Subject: Spraying drones for village co-operatives

Dear design office,

Our state agriculture department wants to lend crop-spraying drones to co-operatives whose members now walk their rice and cotton with knapsack sprayers. We shall tender for 2,000 a year. We need an electric multirotor that carries 10 litres (10 kg) of spray and can hover for 10 minutes with a full tank. It should deliver at least 2.5 litres a minute over a swath of 3 m or more, with its nozzles 1.5 m above the crop.

Two people take it to the field in a small pickup. Packed for the road it must fit within 1,100 by 1,000 mm and 650 mm high, with no loose parts to lose, and weigh at most 20 kg with batteries and an empty tank. Our service centres already charge six-cell lithium polymer packs of 22.2 V and 16 Ah, 76 x 63 x 190 mm, 1.95 kg each, rated for 400 A and fitted with QS10 plugs. The craft must fly on these, and they must change without tools. Crews fill from a hose or a spouted can, and need a clear opening of at least 60 mm.

It works outdoors from -20 to 50 °C among pesticides, and is rinsed down every evening. If one motor stops, it must come down level and not drop. Anyone beside it must be able to cut all drive power by hand. Nozzles will strike stubble and must survive that. District workshops must be able to change a damaged arm with hand tools.

Price weighs most in the tender: we expect no more than 5,000 US dollars each, without batteries.

We assume the usual maker in this trade: machining, sheet metal, welding, composites and printing in house or nearby, and suppliers for castings, forgings, plastic and rubber mouldings of all kinds, extrusions, stampings, tube, circuit boards, motors and sprayer fittings.

Regards,
Procurement Cell, Farm Mechanisation

## Design

**What ten litres and ten minutes ask**

I budget 14.5 kg dry, so 24.5 kg or 240 N at take-off. One of the customer's packs holds 22.2 V x 16 Ah = 355 Wh. Two hold 710 Wh, and ten minutes at 3,500 W takes 583 Wh, or 82%. One pack can't do it, and a third adds 1.95 kg that the flight doesn't need. In series the pair gives 44.4 V and hover draws 79 A. In parallel it would draw 158 A, and every main lead would need twice the copper.

**Six rotors, because one may stop**

Four rotors of 727 mm would have the same disc area as six of 594 mm and cost two drives less. But a craft on four can't stay level when one stops. Eight buys more reserve than the price allows. With six, the rotor opposite the dead one is shut down too, and four carry 60 N each.

The rotors sit 700 mm from the centre and from each other, with 106 mm between tips. In hover each lifts 40 N over 0.277 m², so the air moves at √(40 / (2 x 1.2 x 0.277)) = 7.8 m/s. That is about 1,870 W for all six in theory, or 3,500 W at just over half efficiency.

I design each rotor for 109 N at 6,200 rpm. Thrust goes with speed squared, so hover needs about 3,750 rpm. At 85% motor efficiency that is 496 W / 393 rad/s = 1.3 N m, against 1.5 lasting and 3 peak. On four rotors it is 1.9 N m: enough to land, not to go on spraying. At the same ratio the peak of 3 N m gives about 95 N, so six lift 570 N, 2.4 times the weight. The full 109 N would take 3.4 N m, so it is a safe load for the sums of strength. The rotors drive directly, without a reducer.

**Two metres of span in a pickup**

The span over the tips is 1,994 mm. Arms that plug off would leave loose parts and six sets of power contacts open to spray. Arms that fold down would bring the lamp noses, 420 mm beyond the fold, within 40 mm of the ground. So the arms fold sideways, all one way round, 330 mm from the centre and through 115°. The blades fold back along the tubes, and each tube snaps into a clip beside its neighbour's hinge. Packed, the craft measures about 930 by 850 mm.

An M5 bolt is only the hinge. A collar with a 46 mm thread draws the outer half's head against the inner half's face, and so carries the bending: 109 N x 0.335 m = 37 N m at the design thrust. An O-ring drags in the collar to keep it from shaking loose. It backs off its thread but stays on the arm.

The outer arm is a bought 30 x 27 mm carbon tube. At its sleeve's end it sees 109 x 0.273 = 30 N m on 912 mm³, or 33 MPa. The inner arm is a hexagonal aluminium extrusion, which can't turn in its socket.

**One moulding instead of a stack of plates**

Carbon plates with spacers and arm clamps need no mould, but they mean many cut pieces, much labour and an open middle. At 2,000 a year the price aim decides for one body of glass-filled nylon. It has six arm sockets, seats for the legs, and a well for the distribution board. An ASA canopy closes it on a 2 mm EPDM seal, squeezed by 0.4 mm. Moulding asks for walls near 2 mm, ribs of 1.4 mm and draft, though the narrow lands where the arms bear stay parallel.

**Drives that live in spray**

Each drive has its controller under the motor, so only two power leads and a signal lead run through the arm. At 12,000 a year, base, clamp cap and cover are die cast in A380. Machining them from solid would cost too much, and plastic wouldn't carry off the controller's heat. Deck and pilot are milled afterwards. The castings are heavy, which I come back to below.

A 10 mm shaft runs in two sealed 10 x 22 x 6 bearings, preloaded by a wave spring: 30 N/mm x 0.9 mm = 27 N. The bell is closed on top, and slots under its rim draw air through the windings. Stators, magnets and bearings are bought.

**Nozzles without a boom**

The outer nozzles stand 1,400 mm apart. A boom of that length would need folds of its own, so I hang the nozzles under the two side and two rear motors, where the arms already fold. Four 110° tips at 0.8 L/min and 3 bar give 3.2 L/min; the bought pump is rated for 5 L/min and 5 bar. From 1.5 m the fans reach 1.4 + 2 x 1.5 x tan 55° = 5.7 m. The tips hang 215 mm above the ground, on aluminium rods in silicone roots that let them swing aside.

The tank hangs under the body, between the legs. It is rotationally moulded in HDPE, since that mould is cheap at 2,000 a year and forms the recesses for pump, radar and mounts. It can't form good threads, so both necks are injection moulded and spin-welded on.

**Packs, plugs and the way out**

The packs lie on a plate over the tank under two buckled straps, and slide out to the rear. A bracket between the rear legs holds a socket for each, with its lower edge 8.5 mm above the packs. As they are in series, pulling either plug stops every drive. All six at peak draw 300 A, inside the packs' 400 A, and the plugs bear that for 30 seconds. The drives have no fuses, because a blown one could bring the craft down.

**Leads and hoses**

In each outer tube the leads make three loose turns, which feed the fold. The thin leads through the body's floor hang in drip loops. The compasses sit on masts on the side arms, away from the main current. Spray runs in a 12 mm hose with an 8 mm bore, at 53 cm³/s / 50 mm² = 1.1 m/s, then in 8 mm branches and 6 mm hose inside the rods.

**Legs and skids**

Four 20 x 1.2 mm tubes of 7075 splay by 20° to skids 514 mm apart. Foam sleeves take the ground.

**Building and mending it**

The body gets its board and legs first. The tank comes up from below with pump and radar already on it; then its clamps and the skids go on. Finished arms slide in and are plugged to the board. Rods, hoses, electronics and canopy follow, with blades and packs last. To change an arm, a workshop takes off the canopy and the controller plate, unplugs the leads, frees the hose on a spraying arm and the antennas on a side arm, and takes out three M3 screws.

**Check against the brief**

- 10 litres: not yet shown. I estimate 10.6 litres of room, but shrinkage and a thicker wall can eat that 6%. The first tanks must be filled and measured, and the mould deepened if they fall short.
- Ten minutes with a full tank: missed, as it leaves no fair reserve to land on, and to be tested. The budget leaves 18% in the packs. But my sum of the pieces, with the cast drives, is nearer 16.6 kg dry. Power then rises to 3,500 x (26.6 / 24.5)^1.5 = 3,960 W, and only 7% is left. Hover torque rises to 1.4 N m, too close to the lasting 1.5 while the 85% efficiency is assumed, so the motor's heat must also be measured in hover at 50 °C. Before release, frame and drives must lose weight, and the blades grow into the 106 mm between tips, until hover takes 3,500 W again. Longer blades alone won't do: at 16.6 kg dry the rotors would need 3,960 / 3,500 = 1.13 times the diameter, and hover torque would rise with it to 1.4 x 1.13 = 1.6 N m, over the lasting 1.5.
- 2.5 L/min: met, 3.2 at the tips' rating.
- 3 m swath: to be tested. The fans reach 5.7 m, but the middle two nozzles stand 700 mm apart and the outer pairs 350, so evenness needs proof.
- Packed size: met, about 930 x 850 mm and 567 mm high over the antennas. No parts come loose.
- 20 kg: met, at 14.5 kg budgeted or 16.6 kg summed.
- The customer's packs, changed without tools: met.
- 60 mm opening: met, 72 mm inside the strainer's rim. The filler lies partly under the body's nose, so a can without a spout won't pour.
- -20 to 50 °C, pesticides and rinsing: to be tested. Warm, moist nylon is weaker, and cold packs give less. Solvents in some pesticides swell EPDM and can crack ASA and polycarbonate, so seals, canopy and lamp lenses need soaking in the products that the crews spray, and another material if they suffer.
- One motor stopped: to be tested. Thrust suffices, but as neighbours turn opposite ways, the four rotors left can't correct heading without tilting the craft. So I have the flight controller set at the works to give up heading and keep the craft level. No crew flies it until that has been tested with a motor stopped.
- Power cut by hand: missed while the rotors turn. Either plug cuts every drive, but both lie inside the ring of blades, so running rotors must first be stopped by radio. No craft may go out until the link between the packs has a switch that breaks 300 A, with a pull handle outside the blades that folds away and that crop can't trip in flight.
- Nozzle knocks: to be tested.
- Arm changed with hand tools: met.
- 5,000 dollars: not costed; every piece and the assembly must be priced before we tender. The moulded body, cast drives, rotationally moulded tank, and cap and collar threads turned instead of moulded all serve it.

Folding takes six turns on each of six collars, in a set order. I accept that for a stiff joint.

The model doesn't yet have the changes that the check calls for: it still has the heavy frame and drives and the 594 mm rotors, and it lacks the switch with its pull handle.

design.py (build123d, millimetres) builds the pieces and their assembly, and ends with product, the parts list, where each made piece names the folder of its shop programs. Part 1 of 4:

FILE: design.py
"""Ten-litre folding hexacopter for crop spraying. The nose points to -y, the side arms lie along x."""
import math
from functools import cache

from build123d import *


# Layout. Arms 1 and 2 are the front pair; 3 to 6 carry the nozzles.
MOTOR_R, ARM_Z = 700, 460
ARM_ANGLES = [300 - 60 * k for k in range(6)]
SPRAY_ARMS, SIDE_ARMS = (2, 3, 4, 5), (2, 5)
ROTOR_HEADING = 30
M3_CLEAR, M4_CLEAR, M5_CLEAR, M6_CLEAR = 3.4, 4.5, 5.2, 6.6
M3_WIDE, M4_WIDE = 4.3, 6.8  # under washers, where the shrinkage of a large moulding moves the inserts
INSERT_L, INSERT_HOLE = {3: 6, 4: 8, 6: 10}, {3: 4.05, 6: 7.12}
DRAFT, RIB_DRAFT, CAST_DRAFT = 1, 0.6, 2

# Centre body; heights from the plane of the arms
BODY_R, BODY_NOSE, BODY_WALL = 160, 163, 2.3
BODY_FLOOR, BODY_KNEE, BODY_RIM, BODY_TUCK = -40, -26, 24, 5
BODY_FLANK, BODY_CHEEK = [(BODY_R, 36), (134, 70), (124, 102)], 30
FLOOR_T, RIB_T, WEB_TOP = 2, 1.4, -6
WELL_R, WELL_WALL, CABLE_BORE = 53, 2.2, 22
CHANNEL_W, CHANNEL_WALL = 39, 2
ARM_SCREWS, CHANNEL_RIB = (80, 105, 130), 141
ARM_SOCKET_WALL, ARM_LAND, UNDER_END = 2.2, 5, 153
WEB_RIBS = (78, 97, 120)
DECK_Z, DECK_END = 8, 138
CANOPY_POST_R, CANOPY_POST_Z, POST_D = 149, 32, 8.5
PLATE_POSTS, PLATE_Z = [(x, y) for x in (54, -54) for y in (31, -31)], 30
MAIN_LEADS, SERVICE_HOLE, AERIAL_HOLES = [(10, 0), (-10, 0)], (0, -46), [(70, 54), (-70, 54)]
DRAIN_AT, SPRUE_AT = (0, -24), (0, 14)
GROMMET_HOLE, MAIN_GROMMET_HOLE, BIG_GROMMET_HOLE, SERVICE_R = 9, 12, 18, 5
MAIN_LEAD_D, PUMP_LEAD_D, AERIAL_R = 8.5, 4.5, 2
CAMERA_Y, CAMERA_SCREWS = -146, (16, -16)

# Canopy: (height, radius at the arms) from the shoulder to the crown; spine: (y, half width at foot and top, height)
CANOPY_WALL, CANOPY_HEM, CANOPY_GAP, CANOPY_CORNER = 2.2, -18, 1, 6
SEAL_T, SEAL_SQUEEZE, SEAL_W = 2, 0.4, 3.5
CANOPY_LEDGE = BODY_RIM + SEAL_T - SEAL_SQUEEZE
CROWN = [(28, 163), (38, 157), (47, 143), (54, 120), (59, 88), (62, 50)]
SPINE = [(-146, 26, 14, 42), (-125, 42, 22, 66), (-85, 58, 30, 77), (-30, 72, 36, 78), (30, 74, 36, 76), (90, 58, 26, 68), (142, 28, 12, 43)]
SPINE_FOOT, ARCH_D, SCREW_WELL_D = 36, 50, 9

# Inner arm, boot and fold; the fold's x runs out along the arm from the pivot
HEX_AF, HEX_WALL, HEX_PLAY, HEX_START = 28, 1.2, 0.2, 56
HEX_RIB_W, HEX_RIB_T = 7, 3.6  # for the screws' threads
SOCKET_WALL, ARM_BUNG_L = 3, 6
SOCKET_AF = HEX_AF + HEX_PLAY + 2 * SOCKET_WALL
BOOT_D, BOOT_L, BOOT_FLUTES, BOOT_GRIP, BOOT_SQUEEZE = 47, 14.5, 30, 1.5, 1.5
FOLD_R, PIVOT_Y, FOLD_ANGLE = 330, 26, 115
HINGE_BACK, HINGE_SEAT, HINGE_FACE, HINGE_SCREWS = -58, -6, 35.5, (-46, -26)
HINGE_AF, HINGE_RIM_AF, HINGE_RIM_L, HINGE_BLEND, HINGE_LAND = 35, 40, 7, 14, 13
THREAD_D, THREAD_ROOT_D, THREAD_PITCH, THREAD_TIP, THREAD_START = 46, 42.2, 4.5, 0.9, 10
THREAD_PLAY, GROOVE_TIP, SPIGOT_BORE, LEAD_BORE = 0.2, 1, 34, 25
HEAD_D, HEAD_END, SHOULDER_ANGLE, HEAD_PLAY = 41, 43.5, 30, 0.15
BRAKE_RING, BRAKE_AT, BRAKE_GROOVE = (38, 1.5), 40.5, (38.8, 2.1)  # O-ring 38 x 1.5, squeezed by a sixth
EYE_D, EYE_H, EYE_PLAY, EAR_T, PIVOT_GRIP = 13, 24, 0.1, 4, 37
NECK_CORE, NECK_CORE_D = (3.2, 19.3), 2  # a pin cores the eye's neck along its neutral line
FORK_FLOOR = PIVOT_Y - EYE_D / 2 - 0.3
SLEEVE_D, SLEEVE_MOUTH, SLEEVE_END, RIVET_AT, RIVET_D, RIVET_HOLE = 36, 31.2, 97, 90, 3.2, 3.3
COLLAR_D, COLLAR_START, COLLAR_STEP, COLLAR_END, COLLAR_RIBS, COLLAR_TURNS = 51.5, 9, 40, 58, 24, 6
COLLAR_RELIEF = (HINGE_FACE + 1 - 1.5 * THREAD_PITCH, HINGE_FACE + 1)
TUBE_D, TUBE_WALL, TUBE_START, BOND_GAP = 30, 1.5, HINGE_FACE + 3, 0.1
CLIP_AT, CLIP_T, CLIP_JAW, CLIP_MOUTH, KNUCKLE_H = (-12, -29), 10, 4.5, 27, 16
CLIP_SWING = FOLD_ANGLE + 30

# Drive; heights from the arm's axis, x outward from the motor's axis
BASE_D, BASE_LOW, BASE_TOP, BASE_WALL, BASE_DECK = 76, -18, 18, 2.1, 3
SKIM, BASE_TAP, COVER_TAP = 0.5, (7, 9), (6, 7.5)  # stock on the casting; depths of thread and drilling
NOSE_X, NOSE_W, NOSE_TOP, LENS_W, LENS_H = 50, 32, 2, 22, 11
CLAMP_FROM, CLAMP_TO, CLAMP_GAP, CLAMP_LUG, CAP_LUG = -80, -40, 0.6, 8, 4
CLAMP_R, CLAMP_FLANGE = TUBE_D / 2 + 2.4, 25
KEY_AT, KEY_SEAT, KEY_HOLE = -61, 19.5, 4.1  # a screw above and one below reach into holes in the tube, and set the rotor's axis upright
CLAMP_SCREWS = [(x, y) for x in (-72, -50) for y in (20.5, -20.5)]
CAP_FINS, CAP_SPINE = [-77.5 + 5 * k for k in range(8)], 9
DRIVE_SEAL_T, COVER_FACE = 1.5, BASE_LOW - 1.2
COVER_T, COVER_FOOT, COVER_SCREW_R, COVER_FINS, RIM_FINS = 2, -26, 40.5, (-23, -18, 18, 23), 40
ESC_Z, ESC_T, ESC_R, ESC_TAB, ESC_TAB_W = -15, 1.6, 35, 44, 20
ESC_SCREWS = [(0, 28.5), (0, -28.5), (35, 0)]
ESC_INLET, ESC_PHASES, ESC_SIGNAL = [(-28, 4), (-28, -4)], [(-18.5, 13), (-18.5, 0), (-18.5, -13)], (-20.6, 21.6)
BULLET_D, BULLET_H, BULLET_HEAD, BULLET_REACH = 4, 8, 5, 7
PAD_AT, PAD_SIZE, PAD_T, PAD_SQUEEZE = (-9, 0), (14, 42), 1.5, 0.3
PHASE_SLOT_X, PHASE_LEADS, PHASE_LEAD_D, WIRE_PORT_D = -27, (4, 0, -4), 3, 20
POWER_LEAD_D, SIGNAL_LEAD_D, SIGNAL_RISE, BUNG_RIM, BUNG_L = 4, 2.5, 5, 1.5, 6
CARRIER_D, CARRIER_T, CARRIER_PILOT, CARRIER_SCREW_R, CARRIER_TOP = 44, 5, 28, 18, 43
STATOR_D, STATOR_H, STATOR_BORE, STATOR_Z, STATOR_SLOTS, COIL_END = 62, 15, 26, 27, 24, 3
BEARING_BORE, BEARING_D, BEARING_W, BEARING_RING, BEARING_BOND = 10, 22, 6, 13.8, 0.02  # 6900-2RS
BEARING_Z, BEARING_SPACER, PRELOAD_SPRING = (17, CARRIER_TOP - BEARING_W), (13, 10.1), (21.6, 17.6)
BELL_D, BELL_TOP, BELL_T, RING_LOW, RING_TOP = 70, 53, 7.2, 21, 48
FAN_SLOTS, FAN_SLOT_W, FAN_FROM, FAN_TOP = 12, 10, 24, 51
RING_BORE, AIR_GAP, MAGNETS = 66.8, 0.4, 28
SHAFT_HEAD_D, SHAFT_HEAD_H, SHAFT_PRESS, JOURNAL_PLAY = 14, 2, 0.025, 0.005
SHAFT_END, SHAFT_RELIEF, SHAFT_TAP = BEARING_Z[0] + 0.5, (9.6, 1), (10.5, 14)
HOLDER_W, HOLDER_EAR, HOLDER_FLOOR, HOLDER_WAIST, BLADE_PIVOT = 24, 4, 6, 12, 27
PIVOT_POST, POST_STEP, POST_TAP, BUSH_D, BUSH_PRESS, THRUST_RING = 10, 7, (13, 16), 12, 0.08, (20, 10.4)
HOLDER_SCREWS = [(x, y) for x in (8, -8) for y in (13, -13)]
WAVE_GAP, NYLON_T, KEEPER_T, KEEPER_WAIST, KEEPER_WINDOWS, BLADE_FOLD = 0.7, 1, 2.5, 18, (7, 12.5), 90
WAVE_STRIP, PRELOAD_STRIP = 0.15, 0.25  # the wave springs under a blade's root and under the upper bearing
ROOT_T, ROOT_R, ROOT_FLAT, ROOT_L = 10, 15, 15.4, 13  # the eye bears 2 kN at 6200 rpm with 12 MPa, and 50 at the edge of its hole; warm, moist nylon breaks at 80
ROOT_WEB, ROOT_WALL, ROOT_RIBS, ROOT_CORED = 5.8, 3.7, (3.8, -3.8), 25
BLADE_PIVOTS, HOLDER_BLOCK = [(BLADE_PIVOT, 0), (-BLADE_PIVOT, 0)], BLADE_PIVOT - ROOT_FLAT - 0.05
HOLDER_TOP, HOLDER_RECESS = HOLDER_FLOOR + WAVE_GAP + ROOT_T + NYLON_T, SHAFT_HEAD_H + 0.5
BLADE_Z = BELL_TOP + HOLDER_FLOOR + WAVE_GAP + ROOT_T / 2
# Blade of a 23 x 8.8 inch rotor: distance from the pivot, leading and trailing edge, thickness, pitch angle, rise
BLADE = [(9, 14.5, -14.5, 9.6, 0, 0), (24, 13, -15, 6.4, 5, 0), (44, 14, -23, 4.8, 16, 0.5), (66, 17, -31, 4.1, 20, 1.5), (95, 17, -32, 3.6, 16, 2),
         (135, 16, -28, 3.1, 12.5, 2.5), (180, 14, -23, 2.5, 10, 3), (225, 11, -18, 2, 8, 3.5), (255, 8, -15, 1.6, 7, 4), (270, 2, -12, 1.3, 7, 4)]
BLADE_CAMBER, BLADE_EDGE = 0.035, 0.8

# Drop rods; heights from the arm's axis
ROOT_FLANGE_D, ROOT_FLANGE_T, ROOT_D, ROOT_END, ROD_SCREWS = 40, 5, 21, -84, [(0, 15), (0, -15)]
SPACER_D, SPACER_L, SPACER_RIM = 5, 4.4, 0.6
ROD_D, ROD_WALL, ROD_TOP, ROD_END = 14, 1, -64, -194
WINDOW_Z, WINDOW_SIZE = -48, (9, 22)
NOZZLE_D, NOZZLE_TOP, NOZZLE_SEAT, NOZZLE_TIP, VALVE_Z = 19, -182, -236, -245, -208
COLLET_TOP, DROP_STOP = NOZZLE_TOP + 5, ROD_END + 2
REDUCER_AT, REDUCER_L, HOSE_CLIP_R, HOSE_DROP = (-52, 0, -40), 36, 530, 21

# Landing gear; a leg's z runs up along it from the skid's axis, its x outboard
SKID_X, SKID_L, LEG_Y, LEG_SPLAY = 257, 490, 65, 20
LEG_D, LEG_WALL, LEG_START, LEG_L, LEG_PLAY = 20, 1.2, 13, 410, 0.1
FOAM_D, FOAM_L, FOAM_GRIP, PLUG_HEAD = 32, 150, 1.5, 5
SKID_Z = FOAM_D / 2
LEG_TOP = (ARM_Z + BODY_FLOOR - SKID_Z) / math.cos(math.radians(LEG_SPLAY))
MOUNT_X = SKID_X - LEG_TOP * math.sin(math.radians(LEG_SPLAY))
FITTING_D, TEE_L, TEE_H, TEE_WEB, SLIT_W = 26.5, 40, 52, 29, 2.5
TEE_BOLT, PINCH_GRIP, SCREW_SEAT = (17.5, 42), 11, 14.5
MOUNT_L, MOUNT_T, MOUNT_SCREW_Z = 45, 4, -33
MOUNT_SCREWS = [(-19, 11), (-19, -11), (5, 20), (5, -20)]
SADDLE_FROM, SADDLE_TO, SADDLE_BOLTS, TAB_W, TAB_T = -10, 22, [(17.5, -2), (17.5, 14)], 24, 4

# Tank: half plan (x, y), half front view (x, z) and side view (y, z)
TANK_WALL, TANK_TOP, TANK_BELT, TANK_SUMP, TANK_CORNER = 2.6, 279, 253, 132, 12
TANK_PLAN = [(62, -230), (170, -98), (170, 66), (92, 156)]
TANK_FRONT = [(62, TANK_SUMP), (153, 186), (156, TANK_BELT), (132, TANK_TOP)]
TANK_SIDE = [(-96, TANK_SUMP), (62, TANK_SUMP), (148, 164), (152, TANK_BELT), (136, TANK_TOP), (-216, TANK_TOP), (-226, TANK_BELT), (-222, 226)]
CORNER_PANEL, PANEL_TOP = [(135, 99), (160, 121), (129, 157), (104, 135)], 240
KEEL_RECESS, KEEL_DEPTH, SCOOP, SCOOP_R = (40, -130, -34), 7, [(80, -42, 127), (136, -8, 160)], 18
LEDGE_Z, LEDGE_X, LEDGE_W, TANK_BOLT_X = 226, 120, 44, 138
SADDLE_S = (LEDGE_Z - SKID_Z) / math.cos(math.radians(LEG_SPLAY))
TAB_REACH = SKID_X - SADDLE_S * math.sin(math.radians(LEG_SPLAY)) - TANK_BOLT_X
FILLER_Y, FILLER_D, FILLER_TOP = -160, 84, 324
LID_H, LID_T, LID_RIBS, SKIRT_T = 44, 3, 18, 2.4
LID_GASKET_T, OUTLET_GASKET_T, CAP_RISE, GASKET_SEAT = 3, 2.5, 2, 1.5  # foam squeezed by a third, rubber by a fifth
VENT_D, VENT_AT = 6, (0, 15)
NECK_L = 24  # the threaded ends of the necks are moulded apart and spin-welded on
NECK_PITCH, NECK_RIDGE, NECK_TIP, NECK_FLANK, NECK_TURNS, NECK_START = 6, 2, 1.6, 15, 2, -18
NECK_PLAY, CAP_GROOVE_TIP, CAP_RELIEF, CAP_THREAD_END = 0.25, 2, -GASKET_SEAT - 1.5 * NECK_PITCH, -21
OUTLET_Y, OUTLET_D, OUTLET_END, OUTLET_CAP_H = 10, 40, 104, 26
FILTER_BORE, FILTER_SEAT, FILTER_H = 20, 5, 44
G14_D, G14_PITCH, OUTLET_BOSS = 13.16, 1.337, 8  # G1/4
PUMP_Y, PUMP_Z, PUMP_BAY = 100, 168, (104, 46)
PUMP_SCREWS = [(x, y) for x in (36, -36) for y in (24, -4)]
PUMP_AXIS, PORT_Y, PORT_Z, PORT_END, BARB_L = -32, -20, -44, 42, 14
RADAR_Z, RADAR_BAY, RADAR_BOLTS, RADAR_BOLT_HOLE = 198, (80, -138), [(20, -157), (-20, -157)], 5.2
RADAR_WEB_Y, RADAR_SHELF_Z, RADAR_Y, RADAR_W, RADAR_L = -180, 152, -222, 76, 68
RADAR_SCREWS = [(x, y) for x in (32, -32) for y in (20, -20)]
SHEET_T, SHEET_R = 2, 2
TRAY_Y, TRAY_Z, TRAY_SIZE = -6, TANK_TOP + 5, (208, 192)
TRAY_SCREWS = [(x, y) for x in (95, -95) for y in (54, -54)]
BATTERY, STRAP_Y, STRAP_W, STRAP_T = (76, 190, 63), (50, -50), 25, 1.2
CUSHION, CUSHION_Y = (140, 8, 1.5), (-89, -30, 30, 89)
BATTERY_Z = SHEET_T + CUSHION[2]

# Plumbing: 12 mm main line, 8 mm branches, 6 mm inside the rods
HOSE_D, HOSE_BORE, BARB_D, BRANCH_D, DROP_D = 12, 8, 8.6, 8, 6
FITTING_REACH, FITTING_DEPTH, COLLET_BITE, ELBOW_DROP = 26, 15, 0.2, 12
METER_X, METER_L, PUMP_ELBOW_X, RISER_TILT, RISER_L = -78, 58, 72, 54, 95
SPLITTER_S, SPLITTER_OFFSET = 345, 20

# Electrics
PDB_Z, PDB_T, PDB_R, PDB_FRONT, PDB_SCREW_R, XT60_R = -32, 2, 48, -37, 46, 31
XT60, XT30, XT30_AT = (15.6, 8.2, 12, 7.2, 4.5), (10.2, 5.2, 9, 5, 1.8), [(0, 46), (0, 38)]  # width, depth, height, pitch and hole
PLATE_SIZE, PLATE_T = (124, 78), 3
CONTROLLER, POWER_MODULE, RECEIVER, UNIT_X = (44, 66, 18), (30, 48, 15), (32, 48, 13), 42
RTK_UNIT, BUS_HUB, DECK_UNIT_Y = (48, 42, 26), (46, 36, 16), 112
BRACKET_S, P_CLIP_REACH, P_CLIP_T = 374, 21, 1.5
LEAD_CLIP_S, LEAD_CLIP_BORE, LEAD_CLIP_OFFSET = 315, 8, 17
MAIN_PLUG, MAIN_X, MAIN_Z, MAIN_POLE = (34, 16, 30), 70, 383, 7  # length, thickness, width; places of the sockets' mouths and poles
MAST_R, MAST_D, MAST_L, MAST_CLAMP_W, MAST_CLAMP_Y, MAST_SEAT = 213, 16, 36, 20, 24, 27
MAST_STUD, MAST_RELIEF, MAST_TAP = 9, 2, (12, 17)
DISC_D, DISC_H, WHIP_L, WHIP_LEAN = 54, 44, 85, 42

ADD, CUT, KEEP = Mode.ADD, Mode.SUBTRACT, Mode.INTERSECT
ALONG_X, ALONG_Y = Plane.YZ, Plane.ZX


def polar(r, angle):
    return r * math.cos(math.radians(angle)), r * math.sin(math.radians(angle))


def turn(point, angle, about=(0, 0)):
    (c, s), x, y = polar(1, angle), point[0] - about[0], point[1] - about[1]
    return about[0] + c * x - s * y, about[1] + s * x + c * y


def slope(angle):
    return math.tan(math.radians(angle))


def ring_of(r, count, start=0):
    return [polar(r, start + 360 * k / count) for k in range(count)]


def hexagon(across_flats, start=0):
    return ring_of(across_flats / math.sqrt(3), 6, start)


def box_of(x0, x1, y0, y1):
    return [(x0, y0), (x1, y0), (x1, y1), (x0, y1)]


def mirrored(half):
    """A whole outline from its half on the +x side."""
    return half + [(-x, y) for x, y in reversed(half)]


def mirrored_in_y(half):
    return half + [(x, -y) for x, y in reversed(half)]


def inset(points, by):
    """The polygon with each side moved inward."""
    area = sum(a[0] * b[1] - a[1] * b[0] for a, b in zip(points, points[1:] + points[:1]))
    result = []
    for a, b, c in zip(points[-1:] + points[:-1], points, points[1:] + points[:1]):
        m, n = (Vector(p[1] - q[1], q[0] - p[0]).normalized() * math.copysign(1, area) for p, q in ((a, b), (b, c)))
        shift = (m + n) * (by / (1 + m.dot(n)))
        result.append((b[0] + shift.X, b[1] + shift.Y))
    return result


def outline(points, z=0, corner=0, on=Plane.XY):
    with BuildSketch(on.offset(z)) as sketch:
        with BuildLine():
            Polyline(*points, close=True)
        make_face()
        if corner:
            fillet(sketch.vertices(), corner)
    return sketch.sketch


def faceted(rows, on=Plane.XY, mode=ADD):
    """Lofts flat facets through polygons with parallel sides; each row is (points, height)."""
    rings = [[on.from_local_coords((*p, z)) for p in points] for points, z in rows]
    sides = [(a[k - 1], a[k], b[k], b[k - 1]) for a, b in zip(rings, rings[1:]) for k in range(len(a))]
    add(Solid(Shell([Face(Wire.make_polygon(corners)) for corners in (rings[0], *sides, rings[-1])])), mode=mode)


def prism(points, z0, z1, draft=0, corner=0, on=Plane.XY, mode=ADD):
    """Extrudes a polygon from z0 to z1; it narrows toward z1 by the draft."""
    lean = abs(z1 - z0) * slope(draft)
    if draft and corner:
        loft([outline(points, z0, corner, on), outline(inset(points, lean), z1, max(corner - lean, 0.3), on)], ruled=True, mode=mode)
    elif draft:
        faceted([(points, z0), (inset(points, lean), z1)], on, mode)
    else:
        extrude(outline(points, z0, corner, on), z1 - z0, dir=on.z_dir, mode=mode)


def spun(profile, at=((0, 0),), on=Plane.XY, mode=ADD):
    """Revolves a profile of (radius, height) about the plane's normal, at each place."""
    solid = Solid.revolve(outline(profile, on=Plane.XZ).face(), 360, Axis.Z)
    add([solid.moved(on.location * Pos(*place)) for place in at], mode=mode)


def peg(d, z0, z1, at=((0, 0),), draft=0, on=Plane.XY, mode=ADD):
    """A round boss, or a hole, of diameter d at z0."""
    spun([(0, z0), (d / 2, z0), (d / 2 - abs(z1 - z0) * slope(draft), z1), (0, z1)], at, on, mode)


def blind_tap(d, drill, z0, thread, depth, at=((0, 0),), on=Plane.XY):
    """A tapped hole from z0, with its deeper drilling and the drill's point; the lengths are signed."""
    point = math.copysign(drill / 2 * slope(20), depth)
    spun([(0, z0), (d / 2, z0), (d / 2, z0 + thread), (drill / 2, z0 + thread), (drill / 2, z0 + depth), (0, z0 + depth + point)], at, on, CUT)


def helical(section, pitch, turns, start=0, on=Plane.XY, mode=ADD):
    """Sweeps a section of (radius, height) along a right-hand helix, which it joins at the angle start."""
    path = Edge.make_helix(pitch, pitch / 2, section[0][0], center=(0, 0, section[0][1]))
    half_turn = Solid.sweep(outline(section, on=Plane.XZ).face(), path, is_frenet=True)
    for k in range(round(2 * turns)):
        add(half_turn.moved(on.location * Pos(0, 0, pitch * (k / 2 + start / 360)) * Rot(0, 0, start + 180 * k)), mode=mode)


def tooth(root, tip, z, width, angle=30):
    """A thread's section; width is that at its tip, and angle that of its flanks."""
    flank = abs(tip - root) * slope(angle)
    return [(root, z - width / 2 - flank), (tip, z - width / 2), (tip, z + width / 2), (root, z + width / 2 + flank)]


# ---------------------------------------------------------------- Centre body and canopy

def body_plan(r):
    """The body's outline, scaled so that the faces of the arm sockets lie at radius r."""
    nose_corner = (BODY_R - BODY_NOSE * math.sin(math.radians(60))) / math.cos(math.radians(60))
    quarter = BODY_FLANK + [turn((BODY_R, -BODY_CHEEK), 60), (nose_corner, BODY_NOSE)]
    return [(x * r / BODY_R, y * r / BODY_R) for x, y in mirrored([(x, -y) for x, y in reversed(quarter)] + quarter)]


def hull(wall=0, above=0):
    """The body's outer form, or the room inside a wall of that thickness."""
    rows = [(BODY_FLOOR + wall * FLOOR_T / BODY_WALL, BODY_R - BODY_TUCK - wall * 0.7), (BODY_KNEE, BODY_R - 1 - wall), (BODY_RIM + above, BODY_R - wall)]
    with BuildPart() as form:
        faceted([(body_plan(r), z) for z, r in rows])
    return form.part


def deck_plan():
    """The wedge between two arm channels, from the well out to the end of the deck."""
    apex, near = CHANNEL_W, WELL_R + WELL_WALL
    foot = turn((near, CHANNEL_W / 2), 60)
    return [(0, near / math.cos(math.radians(30))), foot, ((DECK_END - apex) * slope(30), DECK_END), (-(DECK_END - apex) * slope(30), DECK_END), (-foot[0], foot[1])]


def mount_bosses():
    return [(sx * (MOUNT_X + x), sy * LEG_Y + y) for sx in (1, -1) for sy in (1, -1) for x, y in MOUNT_SCREWS]


def pdb_screws():
    return [polar(PDB_SCREW_R, a) for a in (30, 150, 210, 330)]


def socket_skin(wall=ARM_SOCKET_WALL):
    with BuildPart() as skin:
        prism(hexagon(HEX_AF + HEX_PLAY + 2 * wall), WELL_R + 1, BODY_R, -RIB_DRAFT, on=ALONG_X)
    return skin.part


def arm_channel():
    """One arm's closed socket between two walls, ribbed above, with the rings round its screws."""
    side, seat = CHANNEL_W / 2, SOCKET_AF / 2
    with BuildPart() as pockets:
        edges = [HEX_START, *ARM_SCREWS, CHANNEL_RIB, BODY_R + 5]
        for near, far in zip(edges, edges[1:]):
            prism(box_of(near + RIB_T / 2, far - RIB_T / 2, CHANNEL_WALL - side, side - CHANNEL_WALL), BODY_RIM, 0, RIB_DRAFT)
        add(socket_skin(), mode=CUT)
    with BuildPart() as channel:
        prism(box_of(WELL_R + 1, BODY_R, -side, side), BODY_RIM, BODY_FLOOR, -RIB_DRAFT)
        add(pockets.part, mode=CUT)
        peg(11, HEX_AF / 2, BODY_RIM, [(r, 0) for r in ARM_SCREWS], DRAFT)
        peg(7.4, BODY_RIM, seat, [(r, 0) for r in ARM_SCREWS], DRAFT, mode=CUT)
    return channel.part


def under_pockets():
    """Core one channel from below, up to its socket's wall; ribs stand between them."""
    side, edges = CHANNEL_W / 2 - CHANNEL_WALL + 0.6, [HEX_START, *ARM_SCREWS, UNDER_END]
    with BuildPart() as pockets:
        for near, far in zip(edges, edges[1:]):
            prism(box_of(near + RIB_T / 2, far - RIB_T / 2, -side, side), BODY_FLOOR, 0, RIB_DRAFT)
        add(socket_skin(), mode=CUT)
    return pockets.part


def hex_socket(across_flats, seat, mouth, land, lands):
    """A socket for the inner arm, drafted toward its mouth but for parallel lands, on which the arm bears."""
    with BuildPart() as socket:
        prism(hexagon(across_flats), seat, mouth, -RIB_DRAFT, on=ALONG_X)
        for angle in lands:
            prism([turn(p, angle) for p in box_of(across_flats / 2, HEX_AF, -land / 2, land / 2)], seat, mouth, on=ALONG_X, mode=CUT)
    return socket.part


def web():
    """The ribs between a side arm and its neighbour, over a leg mount."""
    with BuildPart() as ribs:
        prism(box_of(WELL_R + 10, BODY_R, -RIB_T / 2, RIB_T / 2), WEB_TOP, BODY_FLOOR, -RIB_DRAFT)
        for r in WEB_RIBS:
            reach = (r - CHANNEL_W + 2) * slope(30)
            prism(box_of(r - RIB_T / 2, r + RIB_T / 2, -reach, reach), WEB_TOP, BODY_FLOOR, -RIB_DRAFT)
    return ribs.part


def arm_socket():
    """The room of one arm, which ends on the well's wall, and the way of its leads through that wall."""
    with BuildPart() as socket:
        add(hex_socket(HEX_AF + HEX_PLAY, HEX_START, BODY_R + 1, ARM_LAND, range(30, 360, 60)))
        peg(CABLE_BORE, HEX_START, WELL_R - 1, draft=DRAFT, on=ALONG_X)
    return socket.part


def arm_bore():
    with BuildPart() as bore:
        add([arm_socket(), under_pockets()])
        peg(M3_CLEAR, HEX_AF / 2, SOCKET_AF / 2, [(r, 0) for r in ARM_SCREWS])
    return bore.part


@cache
def make_centre_body():
    channel, bore, ribs, floor = arm_channel(), arm_bore(), web(), BODY_FLOOR + FLOOR_T
    decks, camera = [[turn(p, a) for p in deck_plan()] for a in (0, 180)], [(x, CAMERA_Y) for x in CAMERA_SCREWS]
    with BuildPart() as inside:
        prism(hexagon(2 * (WELL_R + WELL_WALL), 30), BODY_RIM, BODY_FLOOR, -RIB_DRAFT)
        for deck in decks:
            prism(inset(deck, -1), DECK_Z, BODY_FLOOR, -RIB_DRAFT)
        peg(10, floor - 1, floor + 13, mount_bosses(), DRAFT)
        peg(7.5, floor - 1, floor + 7, camera, DRAFT)
        add([Rot(0, 0, a) * channel for a in ARM_ANGLES] + [Rot(0, 0, a) * ribs for a in (30, 150, 210, 330)])
        prism(hexagon(2 * WELL_R, 30), BODY_RIM, BODY_FLOOR, RIB_DRAFT, mode=CUT)
        add(hull(BODY_WALL / 2, 1), mode=KEEP)
    with BuildPart() as posts:
        peg(POST_D, SOCKET_AF / 2 - 1, CANOPY_POST_Z, ring_of(CANOPY_POST_R, 6), DRAFT)
        peg(VENT_D + 6, BODY_FLOOR, floor - LID_T, [DRAIN_AT, SPRUE_AT], DRAFT)
        peg(9.4, floor - 1, PLATE_Z, PLATE_POSTS, DRAFT)
        peg(7.5, floor - 1, PDB_Z, pdb_screws(), DRAFT)
    with BuildPart() as holes:
        peg(INSERT_HOLE[3], CANOPY_POST_Z, SOCKET_AF / 2, ring_of(CANOPY_POST_R, 6), RIB_DRAFT)
        peg(INSERT_HOLE[3], PLATE_Z, 2, PLATE_POSTS, RIB_DRAFT)
        peg(5.4, BODY_FLOOR, 0, PLATE_POSTS, DRAFT)
        peg(3.5, BODY_FLOOR, BODY_FLOOR + 13, mount_bosses(), RIB_DRAFT)
        peg(2.4, PDB_Z, BODY_FLOOR, pdb_screws(), RIB_DRAFT)
        peg(2.4, BODY_FLOOR, BODY_FLOOR + 7.5, camera, RIB_DRAFT)
        for d, places in ((GROMMET_HOLE, AERIAL_HOLES), (MAIN_GROMMET_HOLE, MAIN_LEADS), (BIG_GROMMET_HOLE, [SERVICE_HOLE]), (VENT_D, [DRAIN_AT])):
            peg(d, floor - LID_T, floor, places)
        for deck in decks:
            prism(inset(deck, 1), BODY_FLOOR, DECK_Z - FLOOR_T, RIB_DRAFT)
    with BuildPart() as body:
        add(hull())
        add(hull(BODY_WALL), mode=CUT)
        add([inside.part, posts.part])
        add([holes.part] + [Rot(0, 0, a) * bore for a in ARM_ANGLES], mode=CUT)
    return body.part


def canopy_form(wall=0):
    """Skirt, crown and spine as one solid; with a wall, the room inside them."""
    share, (shoulder, widest) = wall / CANOPY_WALL, CROWN[0]
    rows = []
    for k, (z, r) in enumerate(CROWN):
        (z0, r0), (z1, r1) = CROWN[max(k - 1, 0)], CROWN[min(k + 1, len(CROWN) - 1)]
        run = math.hypot(z1 - z0, r1 - r0)
        rows.append((z - wall * (r0 - r1) / run, r - wall * (z1 - z0) / run))
    rows[0] = (shoulder + share * (CANOPY_LEDGE - shoulder), widest + share * (BODY_R - 2 - widest))
    skirt_top = widest + share * (BODY_R + CANOPY_GAP - widest)
    with BuildPart() as form:
        loft([outline(body_plan(r), z, CANOPY_CORNER) for z, r in rows])
        loft([outline(body_plan(skirt_top + 1.2), CANOPY_HEM - share, CANOPY_CORNER), outline(body_plan(skirt_top), rows[0][0], CANOPY_CORNER)])
        sections = []
        for k, (y, foot, top, z) in enumerate(SPINE):
            (y0, *_, z0), (y1, *_, z1) = SPINE[max(k - 1, 0)], SPINE[min(k + 1, len(SPINE) - 1)]
            drop = wall * math.hypot(1, (z1 - z0) / (y1 - y0))
            with BuildSketch(Plane.XZ.offset(-y)) as section:
                with BuildLine():
                    ridge = [(side * (top - wall / 2), z - drop - top / 8) for side in (1, -1)]
                    ThreePointArc(ridge[0], (0, z - drop), ridge[1])
                    Polyline(ridge[1], (wall - foot, SPINE_FOOT - 2 * wall), (foot - wall, SPINE_FOOT - 2 * wall), ridge[0])
                make_face()
            sections.append(section.sketch)
        loft(sections)
    return form.part


def arch(angle):
    """The opening in the skirt round one arm's boot."""
    r = ARCH_D / 2
    with BuildSketch(Plane(Rot(0, 0, angle) * ALONG_X.location).offset(BODY_R + CANOPY_GAP / 2)) as opening:
        with BuildLine():
            ThreePointArc(polar(r, 5), (0, r), polar(r, 175))
            Polyline(polar(r, 175), (-r - 2, CANOPY_HEM - 2), (r + 2, CANOPY_HEM - 2), polar(r, 5))
        make_face()
    return opening.sketch


@cache
def make_canopy():
    wells = ring_of(CANOPY_POST_R, 6)
    with BuildPart() as room:
        add(canopy_form(CANOPY_WALL))
        peg(SCREW_WELL_D + 3, CANOPY_POST_Z, CANOPY_POST_Z + 25, wells, -2 * DRAFT, mode=CUT)
    with BuildPart() as canopy:
        add(canopy_form())
        add(room.part, mode=CUT)
        peg(SCREW_WELL_D - 1, CANOPY_POST_Z + 2, CANOPY_POST_Z + 25, wells, -2 * DRAFT, mode=CUT)
        peg(M3_WIDE, CANOPY_POST_Z, CANOPY_POST_Z + 2, wells, mode=CUT)
        extrude([arch(a).face() for a in ARM_ANGLES], 10, mode=CUT)
    return canopy.part


def make_canopy_seal():
    with BuildPart() as seal:
        prism(body_plan(BODY_R), 0, SEAL_T)
        prism(inset(body_plan(BODY_R), SEAL_W), 0, SEAL_T, mode=CUT)
    return seal.part


def controller_plate_plan():
    with BuildSketch() as plan:
        RectangleRounded(*PLATE_SIZE, 8)
        with Locations(*PLATE_POSTS):
            Circle(M3_CLEAR / 2, mode=CUT)
    return plan.sketch


def make_controller_plate():
    with BuildPart() as plate:
        extrude(controller_plate_plan(), PLATE_T)
    return plate.part


def pdb_plan():
    corners = hexagon(2 * PDB_R, 30)
    cut = (corners[1][1] + PDB_FRONT) / slope(30)
    return corners[:4] + [(-cut, PDB_FRONT), (cut, PDB_FRONT)] + corners[5:]


def socket_pins(at, angle, size):
    return [turn((at[0], at[1] + side * size[3] / 2), angle, at) for side in (1, -1)]


def make_distribution_board():
    with BuildPart() as board:
        prism(pdb_plan(), 0, PDB_T)
        peg(3.2, 0, PDB_T, pdb_screws(), mode=CUT)
        peg(6.4, 0, PDB_T, MAIN_LEADS, mode=CUT)
        peg(XT60[4], 0, PDB_T, [p for a in ARM_ANGLES for p in socket_pins(polar(XT60_R, a), a, XT60)], mode=CUT)
        peg(XT30[4], 0, PDB_T, [p for at in XT30_AT for p in socket_pins(at, 90, XT30)], mode=CUT)
    return board.part


# ---------------------------------------------------------------- Arms and folds

def hex_room():
    """The inside of the inner arm's section, with a rib above and below."""
    side, corner = hexagon(HEX_AF - 2 * HEX_WALL)[:2]
    quarter = [corner, (corner[0] - 1, corner[1]), (HEX_RIB_W / 2, HEX_AF / 2 - HEX_RIB_T)]
    return mirrored([(x, -y) for x, y in reversed(quarter)] + [side] + quarter)


def make_inner_arm():
    end = FOLD_R + HINGE_SEAT
    with BuildPart() as arm:
        prism(hexagon(HEX_AF), HEX_START, end, corner=2, on=ALONG_X)
        prism(hex_room(), HEX_START, end, on=ALONG_X, mode=CUT)
        peg(3, 0, HEX_AF, [(r, 0) for r in ARM_SCREWS], mode=CUT)
        peg(3, -HEX_AF, HEX_AF, [(FOLD_R + x, 0) for x in HINGE_SCREWS], mode=CUT)
    return arm.part


def lead_holes(z0, z1):
    """For the three leads of a drive."""
    peg(POWER_LEAD_D, z0, z1, [(y, 0) for _, y in ESC_INLET], mode=CUT)
    peg(SIGNAL_LEAD_D, z0, z1, [(0, SIGNAL_RISE)], mode=CUT)


def make_arm_grommet():
    """Shuts the inner arm's bore against what comes in at the fold."""
    with BuildPart() as grommet:
        faceted([([(x * size, y * size) for x, y in hex_room()], z) for z, size in ((0, 1.05), (ARM_BUNG_L - 2, 1.04), (ARM_BUNG_L, 0.95))])
        lead_holes(0, ARM_BUNG_L)
    return grommet.part


def make_arm_boot():
    r = BOOT_D / 2
    with BuildPart() as boot:
        spun([(0, 0), (r, 0), (r - 0.3, BOOT_L - 2), (r - 2.3, BOOT_L), (0, BOOT_L)])
        peg(2.4, 2, BOOT_L, ring_of(r + 0.2, BOOT_FLUTES), mode=CUT)
        prism(hexagon(HEX_AF - BOOT_GRIP), 0, BOOT_L, corner=2, mode=CUT)
    return boot.part


def both_sides(points, z0, z1, corner=0):
    """A drafted plate above the parting plane, and its twin below."""
    for side in (1, -1):
        prism(points, side * z0, side * z1, DRAFT, corner)


def fork_gaps():
    """The slot in the inner half for the outer half's tongue and eye, and the web that stops the clip both ways."""
    wall, (cx, cy), face = HINGE_SEAT + SOCKET_WALL, CLIP_AT, CLIP_T / 2 + 0.05
    tongue = [(wall, 0), (HINGE_FACE + 30, 0), (HINGE_FACE + 30, PIVOT_Y + 12), (-20, PIVOT_Y + 12), (-20, FORK_FLOOR), (wall, FORK_FLOOR)]
    stop = [turn((cx - reach, cy - face), CLIP_SWING, CLIP_AT) for reach in (-1.6, 9)]
    return tongue, [(-36, -17), (-36, cy + face), (stop[0][0], cy + face), stop[1], (stop[1][0] + 1, -17)]


def hinge_socket():
    return hex_socket(HEX_AF + BOND_GAP, HINGE_SEAT, HINGE_BACK, HINGE_LAND, (90, 270))


def spigot_bore():
    wall, r = HINGE_SEAT + SOCKET_WALL, SPIGOT_BORE / 2
    with BuildPart() as bore:
        spun([(0, HINGE_SEAT), (LEAD_BORE / 2, HINGE_SEAT), (LEAD_BORE / 2 + 0.1, wall), (r - 1.2, wall), (r - 0.4, wall + 1.5), (r, HINGE_FACE), (0, HINGE_FACE)], on=ALONG_X)
    return bore.part


def make_inner_hinge():
    """The collar screws onto its spigot, which is slotted for the outer half's tongue."""
    tongue_gap, stop_web = fork_gaps()
    ear, knuckle, (cx, cy), root, crest = EYE_H / 2 + EYE_PLAY, KNUCKLE_H / 2, CLIP_AT, THREAD_ROOT_D / 2, THREAD_D / 2
    with BuildPart() as thread:
        helical(tooth(root - 0.3, crest, THREAD_START - THREAD_PITCH, THREAD_TIP), THREAD_PITCH, 7.5, 0, ALONG_X)
        spun([(0, THREAD_START), (root - 0.5, THREAD_START), (crest + 0.5, THREAD_START + 2), (crest + 0.5, HINGE_FACE - 3.5), (root - 0.5, HINGE_FACE - 0.6), (0, HINGE_FACE - 0.6)], on=ALONG_X, mode=KEEP)
    with BuildPart() as hinge:
        prism(hexagon(HINGE_AF), HINGE_BACK, HINGE_SEAT, corner=2, on=ALONG_X)
        prism(hexagon(HINGE_RIM_AF), HINGE_BACK, HINGE_BACK + HINGE_RIM_L, corner=4, on=ALONG_X)
        spun([(0, HINGE_SEAT - HINGE_BLEND), (HINGE_AF / 2 - 0.5, HINGE_SEAT - HINGE_BLEND), (root - 2, HINGE_SEAT), (root, HINGE_SEAT + 5), (root, HINGE_FACE - 0.55), (root - 0.8, HINGE_FACE), (0, HINGE_FACE)], on=ALONG_X)
        add(thread.part)
        both_sides([(-18, 10), (7.3, 10), (7.3, PIVOT_Y + 7.5), (-7, PIVOT_Y + 7.5)], ear, ear + EAR_T, 4)
        both_sides([(cx - 10, -10), (cx - 5.5, cy - 5.5), (cx + 10, cy - 5.5), (cx + 13, -10)], knuckle, knuckle + EAR_T, 4)
        both_sides(stop_web, 0, 1.8)
        for side in (1, -1):
            peg(12, side * ear, side * PIVOT_GRIP / 2, [(0, PIVOT_Y)], DRAFT)
            peg(M5_CLEAR, side * ear, side * PIVOT_GRIP / 2, [(0, PIVOT_Y)], -RIB_DRAFT, mode=CUT)
            peg(M3_CLEAR, side * knuckle, side * HINGE_AF, [CLIP_AT] + [(x, 0) for x in HINGE_SCREWS], -RIB_DRAFT, mode=CUT)
        prism(tongue_gap, -ear, ear, mode=CUT)
        add([hinge_socket(), spigot_bore()], mode=CUT)
    return hinge.part


def tongue_hollow():
    """A funnel for the leads, which leaves the tongue stout at its root."""
    r, throat = SPIGOT_BORE / 2, TUBE_START - TUBE_WALL
    with BuildPart() as hollow:
        spun([(0, throat), (LEAD_BORE / 2 + 0.1, throat), (r - 2.6, HINGE_FACE + 0.3), (r - 1.6, HINGE_FACE - 5), (r - 0.7, HINGE_FACE - 14), (r - 0.3, -EYE_D), (0, -EYE_D)], on=ALONG_X)
    return hollow.part


def shoulder(r):
    """The place along the fold at which the collar's shoulder and the head's meet, at that radius."""
    return HEAD_END + (HEAD_D / 2 - r) * slope(SHOULDER_ANGLE)


def make_outer_hinge():
    """Its tongue fills the slot of the inner half's spigot; the collar draws its head against the spigot's end."""
    pivot, head, r, groove = (0, PIVOT_Y), HEAD_D / 2, SLEEVE_D / 2, BRAKE_GROOVE[0] / 2
    near, far = BRAKE_AT - BRAKE_GROOVE[1] / 2, BRAKE_AT + BRAKE_GROOVE[1] / 2
    with BuildPart() as tongue:
        spun([(0, -2), (THREAD_ROOT_D / 2, -2), (THREAD_ROOT_D / 2, HINGE_FACE - 3), (head, HINGE_FACE + 1), (0, HINGE_FACE + 1)], on=ALONG_X)
        prism(box_of(-2, HINGE_FACE + 1, 0, THREAD_D), -EYE_H / 2, EYE_H / 2, mode=KEEP)
        both_sides([(-2, 14), (8, 14), (8, PIVOT_Y - 6), (5, PIVOT_Y - 2), (-2, PIVOT_Y - 2)], 0, EYE_H / 2)
    with BuildPart() as hinge:
        spun([(0, HINGE_FACE), (head - 0.4, HINGE_FACE), (head, HINGE_FACE + 0.4), (head, near), (groove, near + 0.05), (groove, far - 0.05), (head, far), (head, HEAD_END),
              (r + 0.3, shoulder(r + 0.3)), (r, shoulder(r) + 0.4), (r, SLEEVE_END - 1), (r - 1, SLEEVE_END), (0, SLEEVE_END)], on=ALONG_X)
        add(tongue.part)
        add(tongue_hollow(), mode=CUT)
        for side in (1, -1):
            peg(EYE_D, 0, side * EYE_H / 2, [pivot], DRAFT)
        spun([(0, HINGE_FACE), (LEAD_BORE / 2, HINGE_FACE), (LEAD_BORE / 2 + 0.3, TUBE_START), (TUBE_D / 2 + BOND_GAP / 2, TUBE_START), (SLEEVE_MOUTH / 2, SLEEVE_END), (0, SLEEVE_END)], on=ALONG_X, mode=CUT)
        for side in (1, -1):
            peg(M5_CLEAR, 0, side * EYE_H, [pivot], -RIB_DRAFT, mode=CUT)
            peg(NECK_CORE_D, 0, side * EYE_H, [NECK_CORE], -RIB_DRAFT, mode=CUT)
        peg(RIVET_HOLE, -SLEEVE_D, SLEEVE_D, [(RIVET_AT, 0)], mode=CUT)
    return hinge.part


def make_brake_ring():
    """As it lies stretched in its groove; its drag keeps the collar from shaking loose."""
    with BuildPart() as ring:
        Torus((BRAKE_GROOVE[0] + BRAKE_RING[1]) / 2, BRAKE_RING[1] / 2)
    return ring.part


def make_tube_rivet():
    """A blind rivet as set, through sleeve and tube; its head bears on z = 0."""
    grip, r = SLEEVE_D / 2 - TUBE_D / 2 + TUBE_WALL + 0.2, RIVET_D / 2
    with BuildPart() as rivet:
        spun([(0.9, 1), (2, 0.9), (3.2, 0.3), (3.2, 0), (r, 0), (r, -grip), (r + 0.6, -grip - 0.2), (r + 0.6, -grip - 1.2), (r - 0.4, -grip - 2.2), (0.9, -grip - 2.2)])
    return rivet.part


def collar_groove():
    """The section of the groove that the collar's thread is cut as; the spigot's ridge bears on its inner flank."""
    middle = THREAD_START + (GROOVE_TIP - THREAD_TIP) / 2 + THREAD_PLAY * slope(30)
    return tooth(THREAD_ROOT_D / 2 - THREAD_PLAY, THREAD_D / 2 + THREAD_PLAY, middle - THREAD_PITCH, GROOVE_TIP)


def make_lock_collar(threaded=True):
    """A union nut; its z runs out along the arm. Its thread and relief are turned, where a mould would unscrew a core."""
    r, bore, seat, nose = COLLAR_D / 2, THREAD_ROOT_D / 2 + THREAD_PLAY, HEAD_D / 2 + HEAD_PLAY, SLEEVE_D / 2 + 0.4
    near, far = COLLAR_RELIEF
    with BuildPart() as collar:
        spun([(THREAD_D / 2 + 0.4, COLLAR_START), (r, COLLAR_START), (r - 0.4, COLLAR_STEP), (r - 2, COLLAR_STEP + 2), (r - 2.3, COLLAR_STEP + 6), (nose + 3.2, COLLAR_STEP + 10), (nose + 2.4, COLLAR_END),
              (nose + 0.2, COLLAR_END), (nose, shoulder(nose)), (seat - 0.03, shoulder(seat - 0.03)), (seat + 0.03, far + 1.5), (bore - 0.3, far), (bore, COLLAR_START + 2.1)])
        peg(2.4, COLLAR_START, COLLAR_STEP - 1, ring_of(r - 0.3, COLLAR_RIBS), RIB_DRAFT)
        if threaded:
            peg(2 * bore, COLLAR_START, far, mode=CUT)
            peg(THREAD_D + 3 * THREAD_PLAY, near, far, mode=CUT)
            helical(collar_groove(), THREAD_PITCH, 6, mode=CUT)
    return collar.part


def clip_reach():
    """From the clip's knuckle to the axis of the neighbour's folded tube."""
    on_tube = turn(turn((FOLD_R, 0), FOLD_ANGLE, (FOLD_R, PIVOT_Y)), -60)
    across = polar(1, CLIP_SWING - 180)
    return round((on_tube[0] - FOLD_R - CLIP_AT[0]) * across[0] + (on_tube[1] - CLIP_AT[1]) * across[1], 1)


def make_arm_clip():
    """Lies in its xy plane; the knuckle's pin runs along y, and the jaws open toward +x."""
    reach, r, half = clip_reach(), TUBE_D / 2, CLIP_T / 2
    with BuildPart() as clip:
        both_sides(mirrored_in_y([(0, KNUCKLE_H / 2 - 0.1), (14, KNUCKLE_H / 2 - 0.1), (20, 13), (reach - 10, 13)]), 0, half)
        peg(CLIP_T, -KNUCKLE_H / 2, KNUCKLE_H / 2, on=ALONG_Y)
        for side in (1, -1):
            prism(mirrored_in_y([(5.5, 5.4), (14.5, 5.4), (18.5, 9)]), side * half, side * 1.2, 2 * DRAFT, mode=CUT)
            for x, length in ((20, 6), (27.5, 6), (35, 12)):
                for y in (-10.5, -3, 4.5):
                    prism(box_of(x, x + length, y, y + 6), side * half, side * 1.2, 2 * DRAFT, mode=CUT)
        for side in (1, -1):
            peg(TUBE_D + 2 * CLIP_JAW, 0, side * half, [(reach, 0)], DRAFT)
        for side in (1, -1):
            peg(TUBE_D, 0, side * half, [(reach, 0)], -DRAFT, mode=CUT)
            prism(mirrored_in_y([(reach, CLIP_MOUTH / 2), (reach + 8, CLIP_MOUTH / 2), (reach + 11.5, CLIP_MOUTH / 2 + 2), (reach + 11.5, r + 6), (reach + 25, r + 6)]), 0, side * half, -DRAFT, mode=CUT)
        peg(M3_CLEAR, -KNUCKLE_H, KNUCKLE_H, on=ALONG_Y, mode=CUT)
    return clip.part


def make_outer_arm():
    with BuildPart() as tube:
        peg(TUBE_D, TUBE_START, MOTOR_R - FOLD_R + CLAMP_TO, on=ALONG_X)
        peg(TUBE_D - 2 * TUBE_WALL, TUBE_START, MOTOR_R - FOLD_R + CLAMP_TO, on=ALONG_X, mode=CUT)
        peg(RIVET_HOLE, -TUBE_D, TUBE_D, [(RIVET_AT, 0)], mode=CUT)
        peg(KEY_HOLE, -TUBE_D, TUBE_D, [(MOTOR_R - FOLD_R + KEY_AT, 0)], mode=CUT)
    return tube.part


# ---------------------------------------------------------------- Drives

def nose_plan(wall=0):
    return inset(mirrored_in_y([(20, NOSE_W / 2 + 8), (NOSE_X, NOSE_W / 2)]), wall)


def base_room(wall=BASE_WALL):
    """The controller's room under the deck, with its bay behind the lamp."""
    with BuildPart() as room:
        peg(BASE_D - 2 * wall, BASE_LOW, BASE_TOP - BASE_DECK * wall / BASE_WALL, draft=DRAFT)
        prism(nose_plan(wall), BASE_LOW, NOSE_TOP - wall, CAST_DRAFT, 2)
    return room.part


def lens_plan():
    return mirrored([(LENS_W / 2 + 0.6, BASE_LOW), (LENS_W / 2, BASE_LOW + LENS_H)])


def phase_slot():
    return box_of(PHASE_SLOT_X - 3, PHASE_SLOT_X + 3, -7, 7)


def cover_screws():
    return ring_of(COVER_SCREW_R, 4, 45)


def screw_lugs(width, z0, z1, draft):
    """Bosses for the cover's screws, each webbed to the wall."""
    peg(width, z0, z1, cover_screws(), draft)
    for x, y in cover_screws():
        prism([turn(p, math.degrees(math.atan2(y, x))) for p in box_of(BASE_D / 2 - 3, COVER_SCREW_R, 0.4 - width / 2, width / 2 - 0.4)], z0, z1, draft)


def wire_port():
    with BuildPart() as port:
        peg(WIRE_PORT_D + 0.6, CLAMP_TO, -BASE_D / 2 + 7, draft=CAST_DRAFT, on=ALONG_X)
    return port.part

def make_drive_base(machined=True):
    top = BASE_TOP + (0 if machined else SKIM)
    with BuildPart() as trough:
        peg(2 * CLAMP_R, CLAMP_FROM, -BASE_D / 2 + 6, on=ALONG_X)
        prism(box_of(CLAMP_FROM, 0, -CLAMP_R - 1, CLAMP_R + 1), 0, BASE_LOW, CAST_DRAFT, mode=KEEP)
    with BuildPart() as base:
        for end in (BASE_LOW, top):
            peg(BASE_D, 0, end, draft=DRAFT)
        for end in (BASE_LOW, NOSE_TOP):
            prism(nose_plan(), 0, end, DRAFT, 4)
        add(trough.part)
        prism(box_of(CLAMP_TO, -30, -CLAMP_R + 3, CLAMP_R - 3), 0, top, DRAFT, 2)
        prism(box_of(CLAMP_FROM + 2, -22, -CLAMP_FLANGE, CLAMP_FLANGE), 0, -3, CAST_DRAFT, 4)
        peg(8.5, 0, -CLAMP_LUG, CLAMP_SCREWS, CAST_DRAFT)
        screw_lugs(7.5, 0, BASE_LOW, 1.5)
        peg(9, -TUBE_D / 2 + 2, -KEY_SEAT, [(KEY_AT, 0)], CAST_DRAFT)
        peg(TUBE_D, CLAMP_FROM - 1, CLAMP_TO, on=ALONG_X, mode=CUT)
        add([base_room(), wire_port()], mode=CUT)
        prism(lens_plan(), NOSE_X - 5, NOSE_X + 1, on=ALONG_X, mode=CUT)
        prism(phase_slot(), BASE_TOP - BASE_DECK, top, 2 * CAST_DRAFT, 2.5, mode=CUT)
        if machined:
            peg(CARRIER_PILOT, 0, BASE_TOP, mode=CUT)
            peg(M3_CLEAR, 0, BASE_TOP, ring_of(CARRIER_SCREW_R, 4, 45), mode=CUT)
            peg(3, 0, -CLAMP_LUG, CLAMP_SCREWS, mode=CUT)
            peg(4, 0, -KEY_SEAT, [(KEY_AT, 0)], mode=CUT)
            blind_tap(3, 2.5, BASE_LOW, *BASE_TAP, cover_screws())
        else:
            peg(CARRIER_PILOT - SKIM, BASE_TOP - BASE_DECK, top, draft=2 * CAST_DRAFT, mode=CUT)
    return base.part


def make_clamp_cap(tapped=True):
    end = CLAMP_TO - 0.3
    with BuildPart() as fins:
        for x in CAP_FINS:
            prism(box_of(x - 1.2, x + 1.2, -CLAMP_FLANGE, CLAMP_FLANGE), CLAMP_GAP, KEY_SEAT, 1.5)
        peg(2 * KEY_SEAT, CLAMP_FROM, end, on=ALONG_X, mode=KEEP)
    with BuildPart() as cap:
        peg(2 * CLAMP_R, CLAMP_FROM, end, on=ALONG_X)
        prism(box_of(CLAMP_FROM, end, -CLAMP_R - 1, CLAMP_R + 1), CLAMP_GAP, CLAMP_R + 1, 1.5, mode=KEEP)
        prism(box_of(CLAMP_FROM + 1, end - 1, -CLAMP_FLANGE, CLAMP_FLANGE), CLAMP_GAP, CLAMP_GAP + CAP_LUG, CAST_DRAFT, 4)
        add(fins.part)
        prism(box_of(CAP_FINS[1], CAP_FINS[-2], -CAP_SPINE / 2, CAP_SPINE / 2), TUBE_D / 2 - 1, KEY_SEAT, CAST_DRAFT)
        peg(TUBE_D, CLAMP_FROM - 1, CLAMP_TO, on=ALONG_X, mode=CUT)
        peg(6.2, CLAMP_GAP + CAP_LUG, KEY_SEAT, CLAMP_SCREWS, -CAST_DRAFT, mode=CUT)
        peg(M3_CLEAR, CLAMP_GAP, CLAMP_GAP + CAP_LUG, CLAMP_SCREWS, -3, mode=CUT)
        if tapped:
            peg(4, 0, KEY_SEAT, [(KEY_AT, 0)], mode=CUT)
    return cap.part


def make_cable_grommet():
    """Shuts the base's port against spray, and grips the three leads; its rim lies on the port's mouth, inside the tube."""
    r = WIRE_PORT_D / 2 + 0.8
    with BuildPart() as grommet:
        spun([(0, -BUNG_RIM), (r + 1.5, -BUNG_RIM), (r + 1.5, 0), (r, 0), (r - 0.2, BUNG_L - 1.5), (r - 1.5, BUNG_L), (0, BUNG_L)])
        lead_holes(-BUNG_RIM, BUNG_L)
    return grommet.part


def make_phase_grommet():
    """Pushed into the deck from below; it keeps rain off the board, and the windings' leads off the slot's edge."""
    under = BASE_TOP - BASE_DECK
    with BuildPart() as grommet:
        prism(inset(phase_slot(), -1.2), under, under - 1.5, corner=3.7)
        prism(inset(phase_slot(), -0.3), under, BASE_TOP + 1, 2 * CAST_DRAFT, 2.8)
        peg(PHASE_LEAD_D, under - 1.5, BASE_TOP + 1, [(PHASE_SLOT_X, y) for y in PHASE_LEADS], mode=CUT)
    return grommet.part


def pad_plan():
    return box_of(PAD_AT[0] - PAD_SIZE[0] / 2, PAD_AT[0] + PAD_SIZE[0] / 2, -PAD_SIZE[1] / 2, PAD_SIZE[1] / 2)


def rim_plan(wall):
    """The base's outline at its lower rim, moved inward."""
    with BuildSketch() as plan:
        Circle(BASE_D / 2 - wall)
        add(outline(nose_plan(wall), corner=4 - wall))
    return plan.sketch


def make_drive_seal():
    """Lies between the base's rim and the cover, inside the screws."""
    with BuildPart() as seal:
        with BuildSketch(Plane.XY.offset(COVER_FACE)):
            add(rim_plan(0.4))
            add(rim_plan(BASE_WALL + 0.1), mode=CUT)
        extrude(amount=DRIVE_SEAL_T)
    return seal.part


def make_drive_cover(machined=True):
    """Its four ears meet the base metal on metal, and so set the seal's squeeze. All its tapped holes are blind."""
    under, bore, rim = COVER_FACE - COVER_T, BASE_D / 2 - BASE_WALL, BASE_D / 2 - 0.3
    with BuildPart() as spigot:
        spun([(bore - 2, COVER_FACE), (bore - 0.15, COVER_FACE), (bore - 0.25, BASE_LOW + 0.8), (bore - 0.7, BASE_LOW + 1.3), (bore - 1.8, BASE_LOW + 1.3)])
        prism(box_of(29, NOSE_X, -NOSE_W, NOSE_W), COVER_FACE, BASE_LOW + 2, -3, mode=CUT)
    with BuildPart() as cover:
        peg(2 * rim, COVER_FACE, under, draft=3)
        prism(nose_plan(0.3), COVER_FACE, under, 3, 3.7)
        screw_lugs(7.5, COVER_FACE, under, 3)
        peg(5.7, COVER_FACE, BASE_LOW, cover_screws(), 3)
        add(spigot.part)
        prism(pad_plan(), COVER_FACE, ESC_Z - PAD_T + PAD_SQUEEZE, 5, 2)
        peg(6.5, COVER_FACE, ESC_Z, ESC_SCREWS, 3)
        peg(7, under, COVER_FOOT + 1, ESC_SCREWS, 3)
        peg(7, COVER_FACE, ESC_Z - PAD_T, ROD_SCREWS, 3)
        peg(8, under, COVER_FOOT, ROD_SCREWS, 3)
        spun([(12.9, under), (15.1, under), (14.8, COVER_FOOT), (13.2, COVER_FOOT)])
        for x in COVER_FINS:
            reach = math.sqrt((rim - 10) ** 2 - x * x) - 1
            prism(box_of(x - 0.9, x + 0.9, -reach, reach), under, COVER_FOOT + 1, 3)
        for k in range(4, RIM_FINS - 3):
            if k % (RIM_FINS // 4) != RIM_FINS // 8:
                prism([turn(p, 360 * k / RIM_FINS) for p in box_of(rim - 7, rim - 0.4, -0.9, 0.9)], under, COVER_FOOT + 2, 3)
        for y in (8, -8):
            prism(box_of(COVER_FINS[-1], NOSE_X - 1, y - 1, y + 1), under, COVER_FOOT + 1.5, 3)
        peg(M3_CLEAR, under, BASE_LOW, cover_screws(), -3, mode=CUT)
        if machined:
            blind_tap(3, 2.5, ESC_Z, -COVER_TAP[0], -COVER_TAP[1], ESC_SCREWS)
            blind_tap(3, 2.5, COVER_FOOT, *COVER_TAP, ROD_SCREWS)
    return cover.part


def make_lamp_lens():
    """Its z runs out along the arm: a pane in the nose's notch, with a flange behind the wall."""
    back = NOSE_X - BASE_WALL - 0.6
    with BuildPart() as lens:
        prism(inset(lens_plan(), 0.05), back, NOSE_X)
        prism(box_of(-LENS_W / 2 - 1, LENS_W / 2 + 1, BASE_LOW + 0.05, BASE_LOW + LENS_H + 1.5), back - 1, back)
    return lens.part
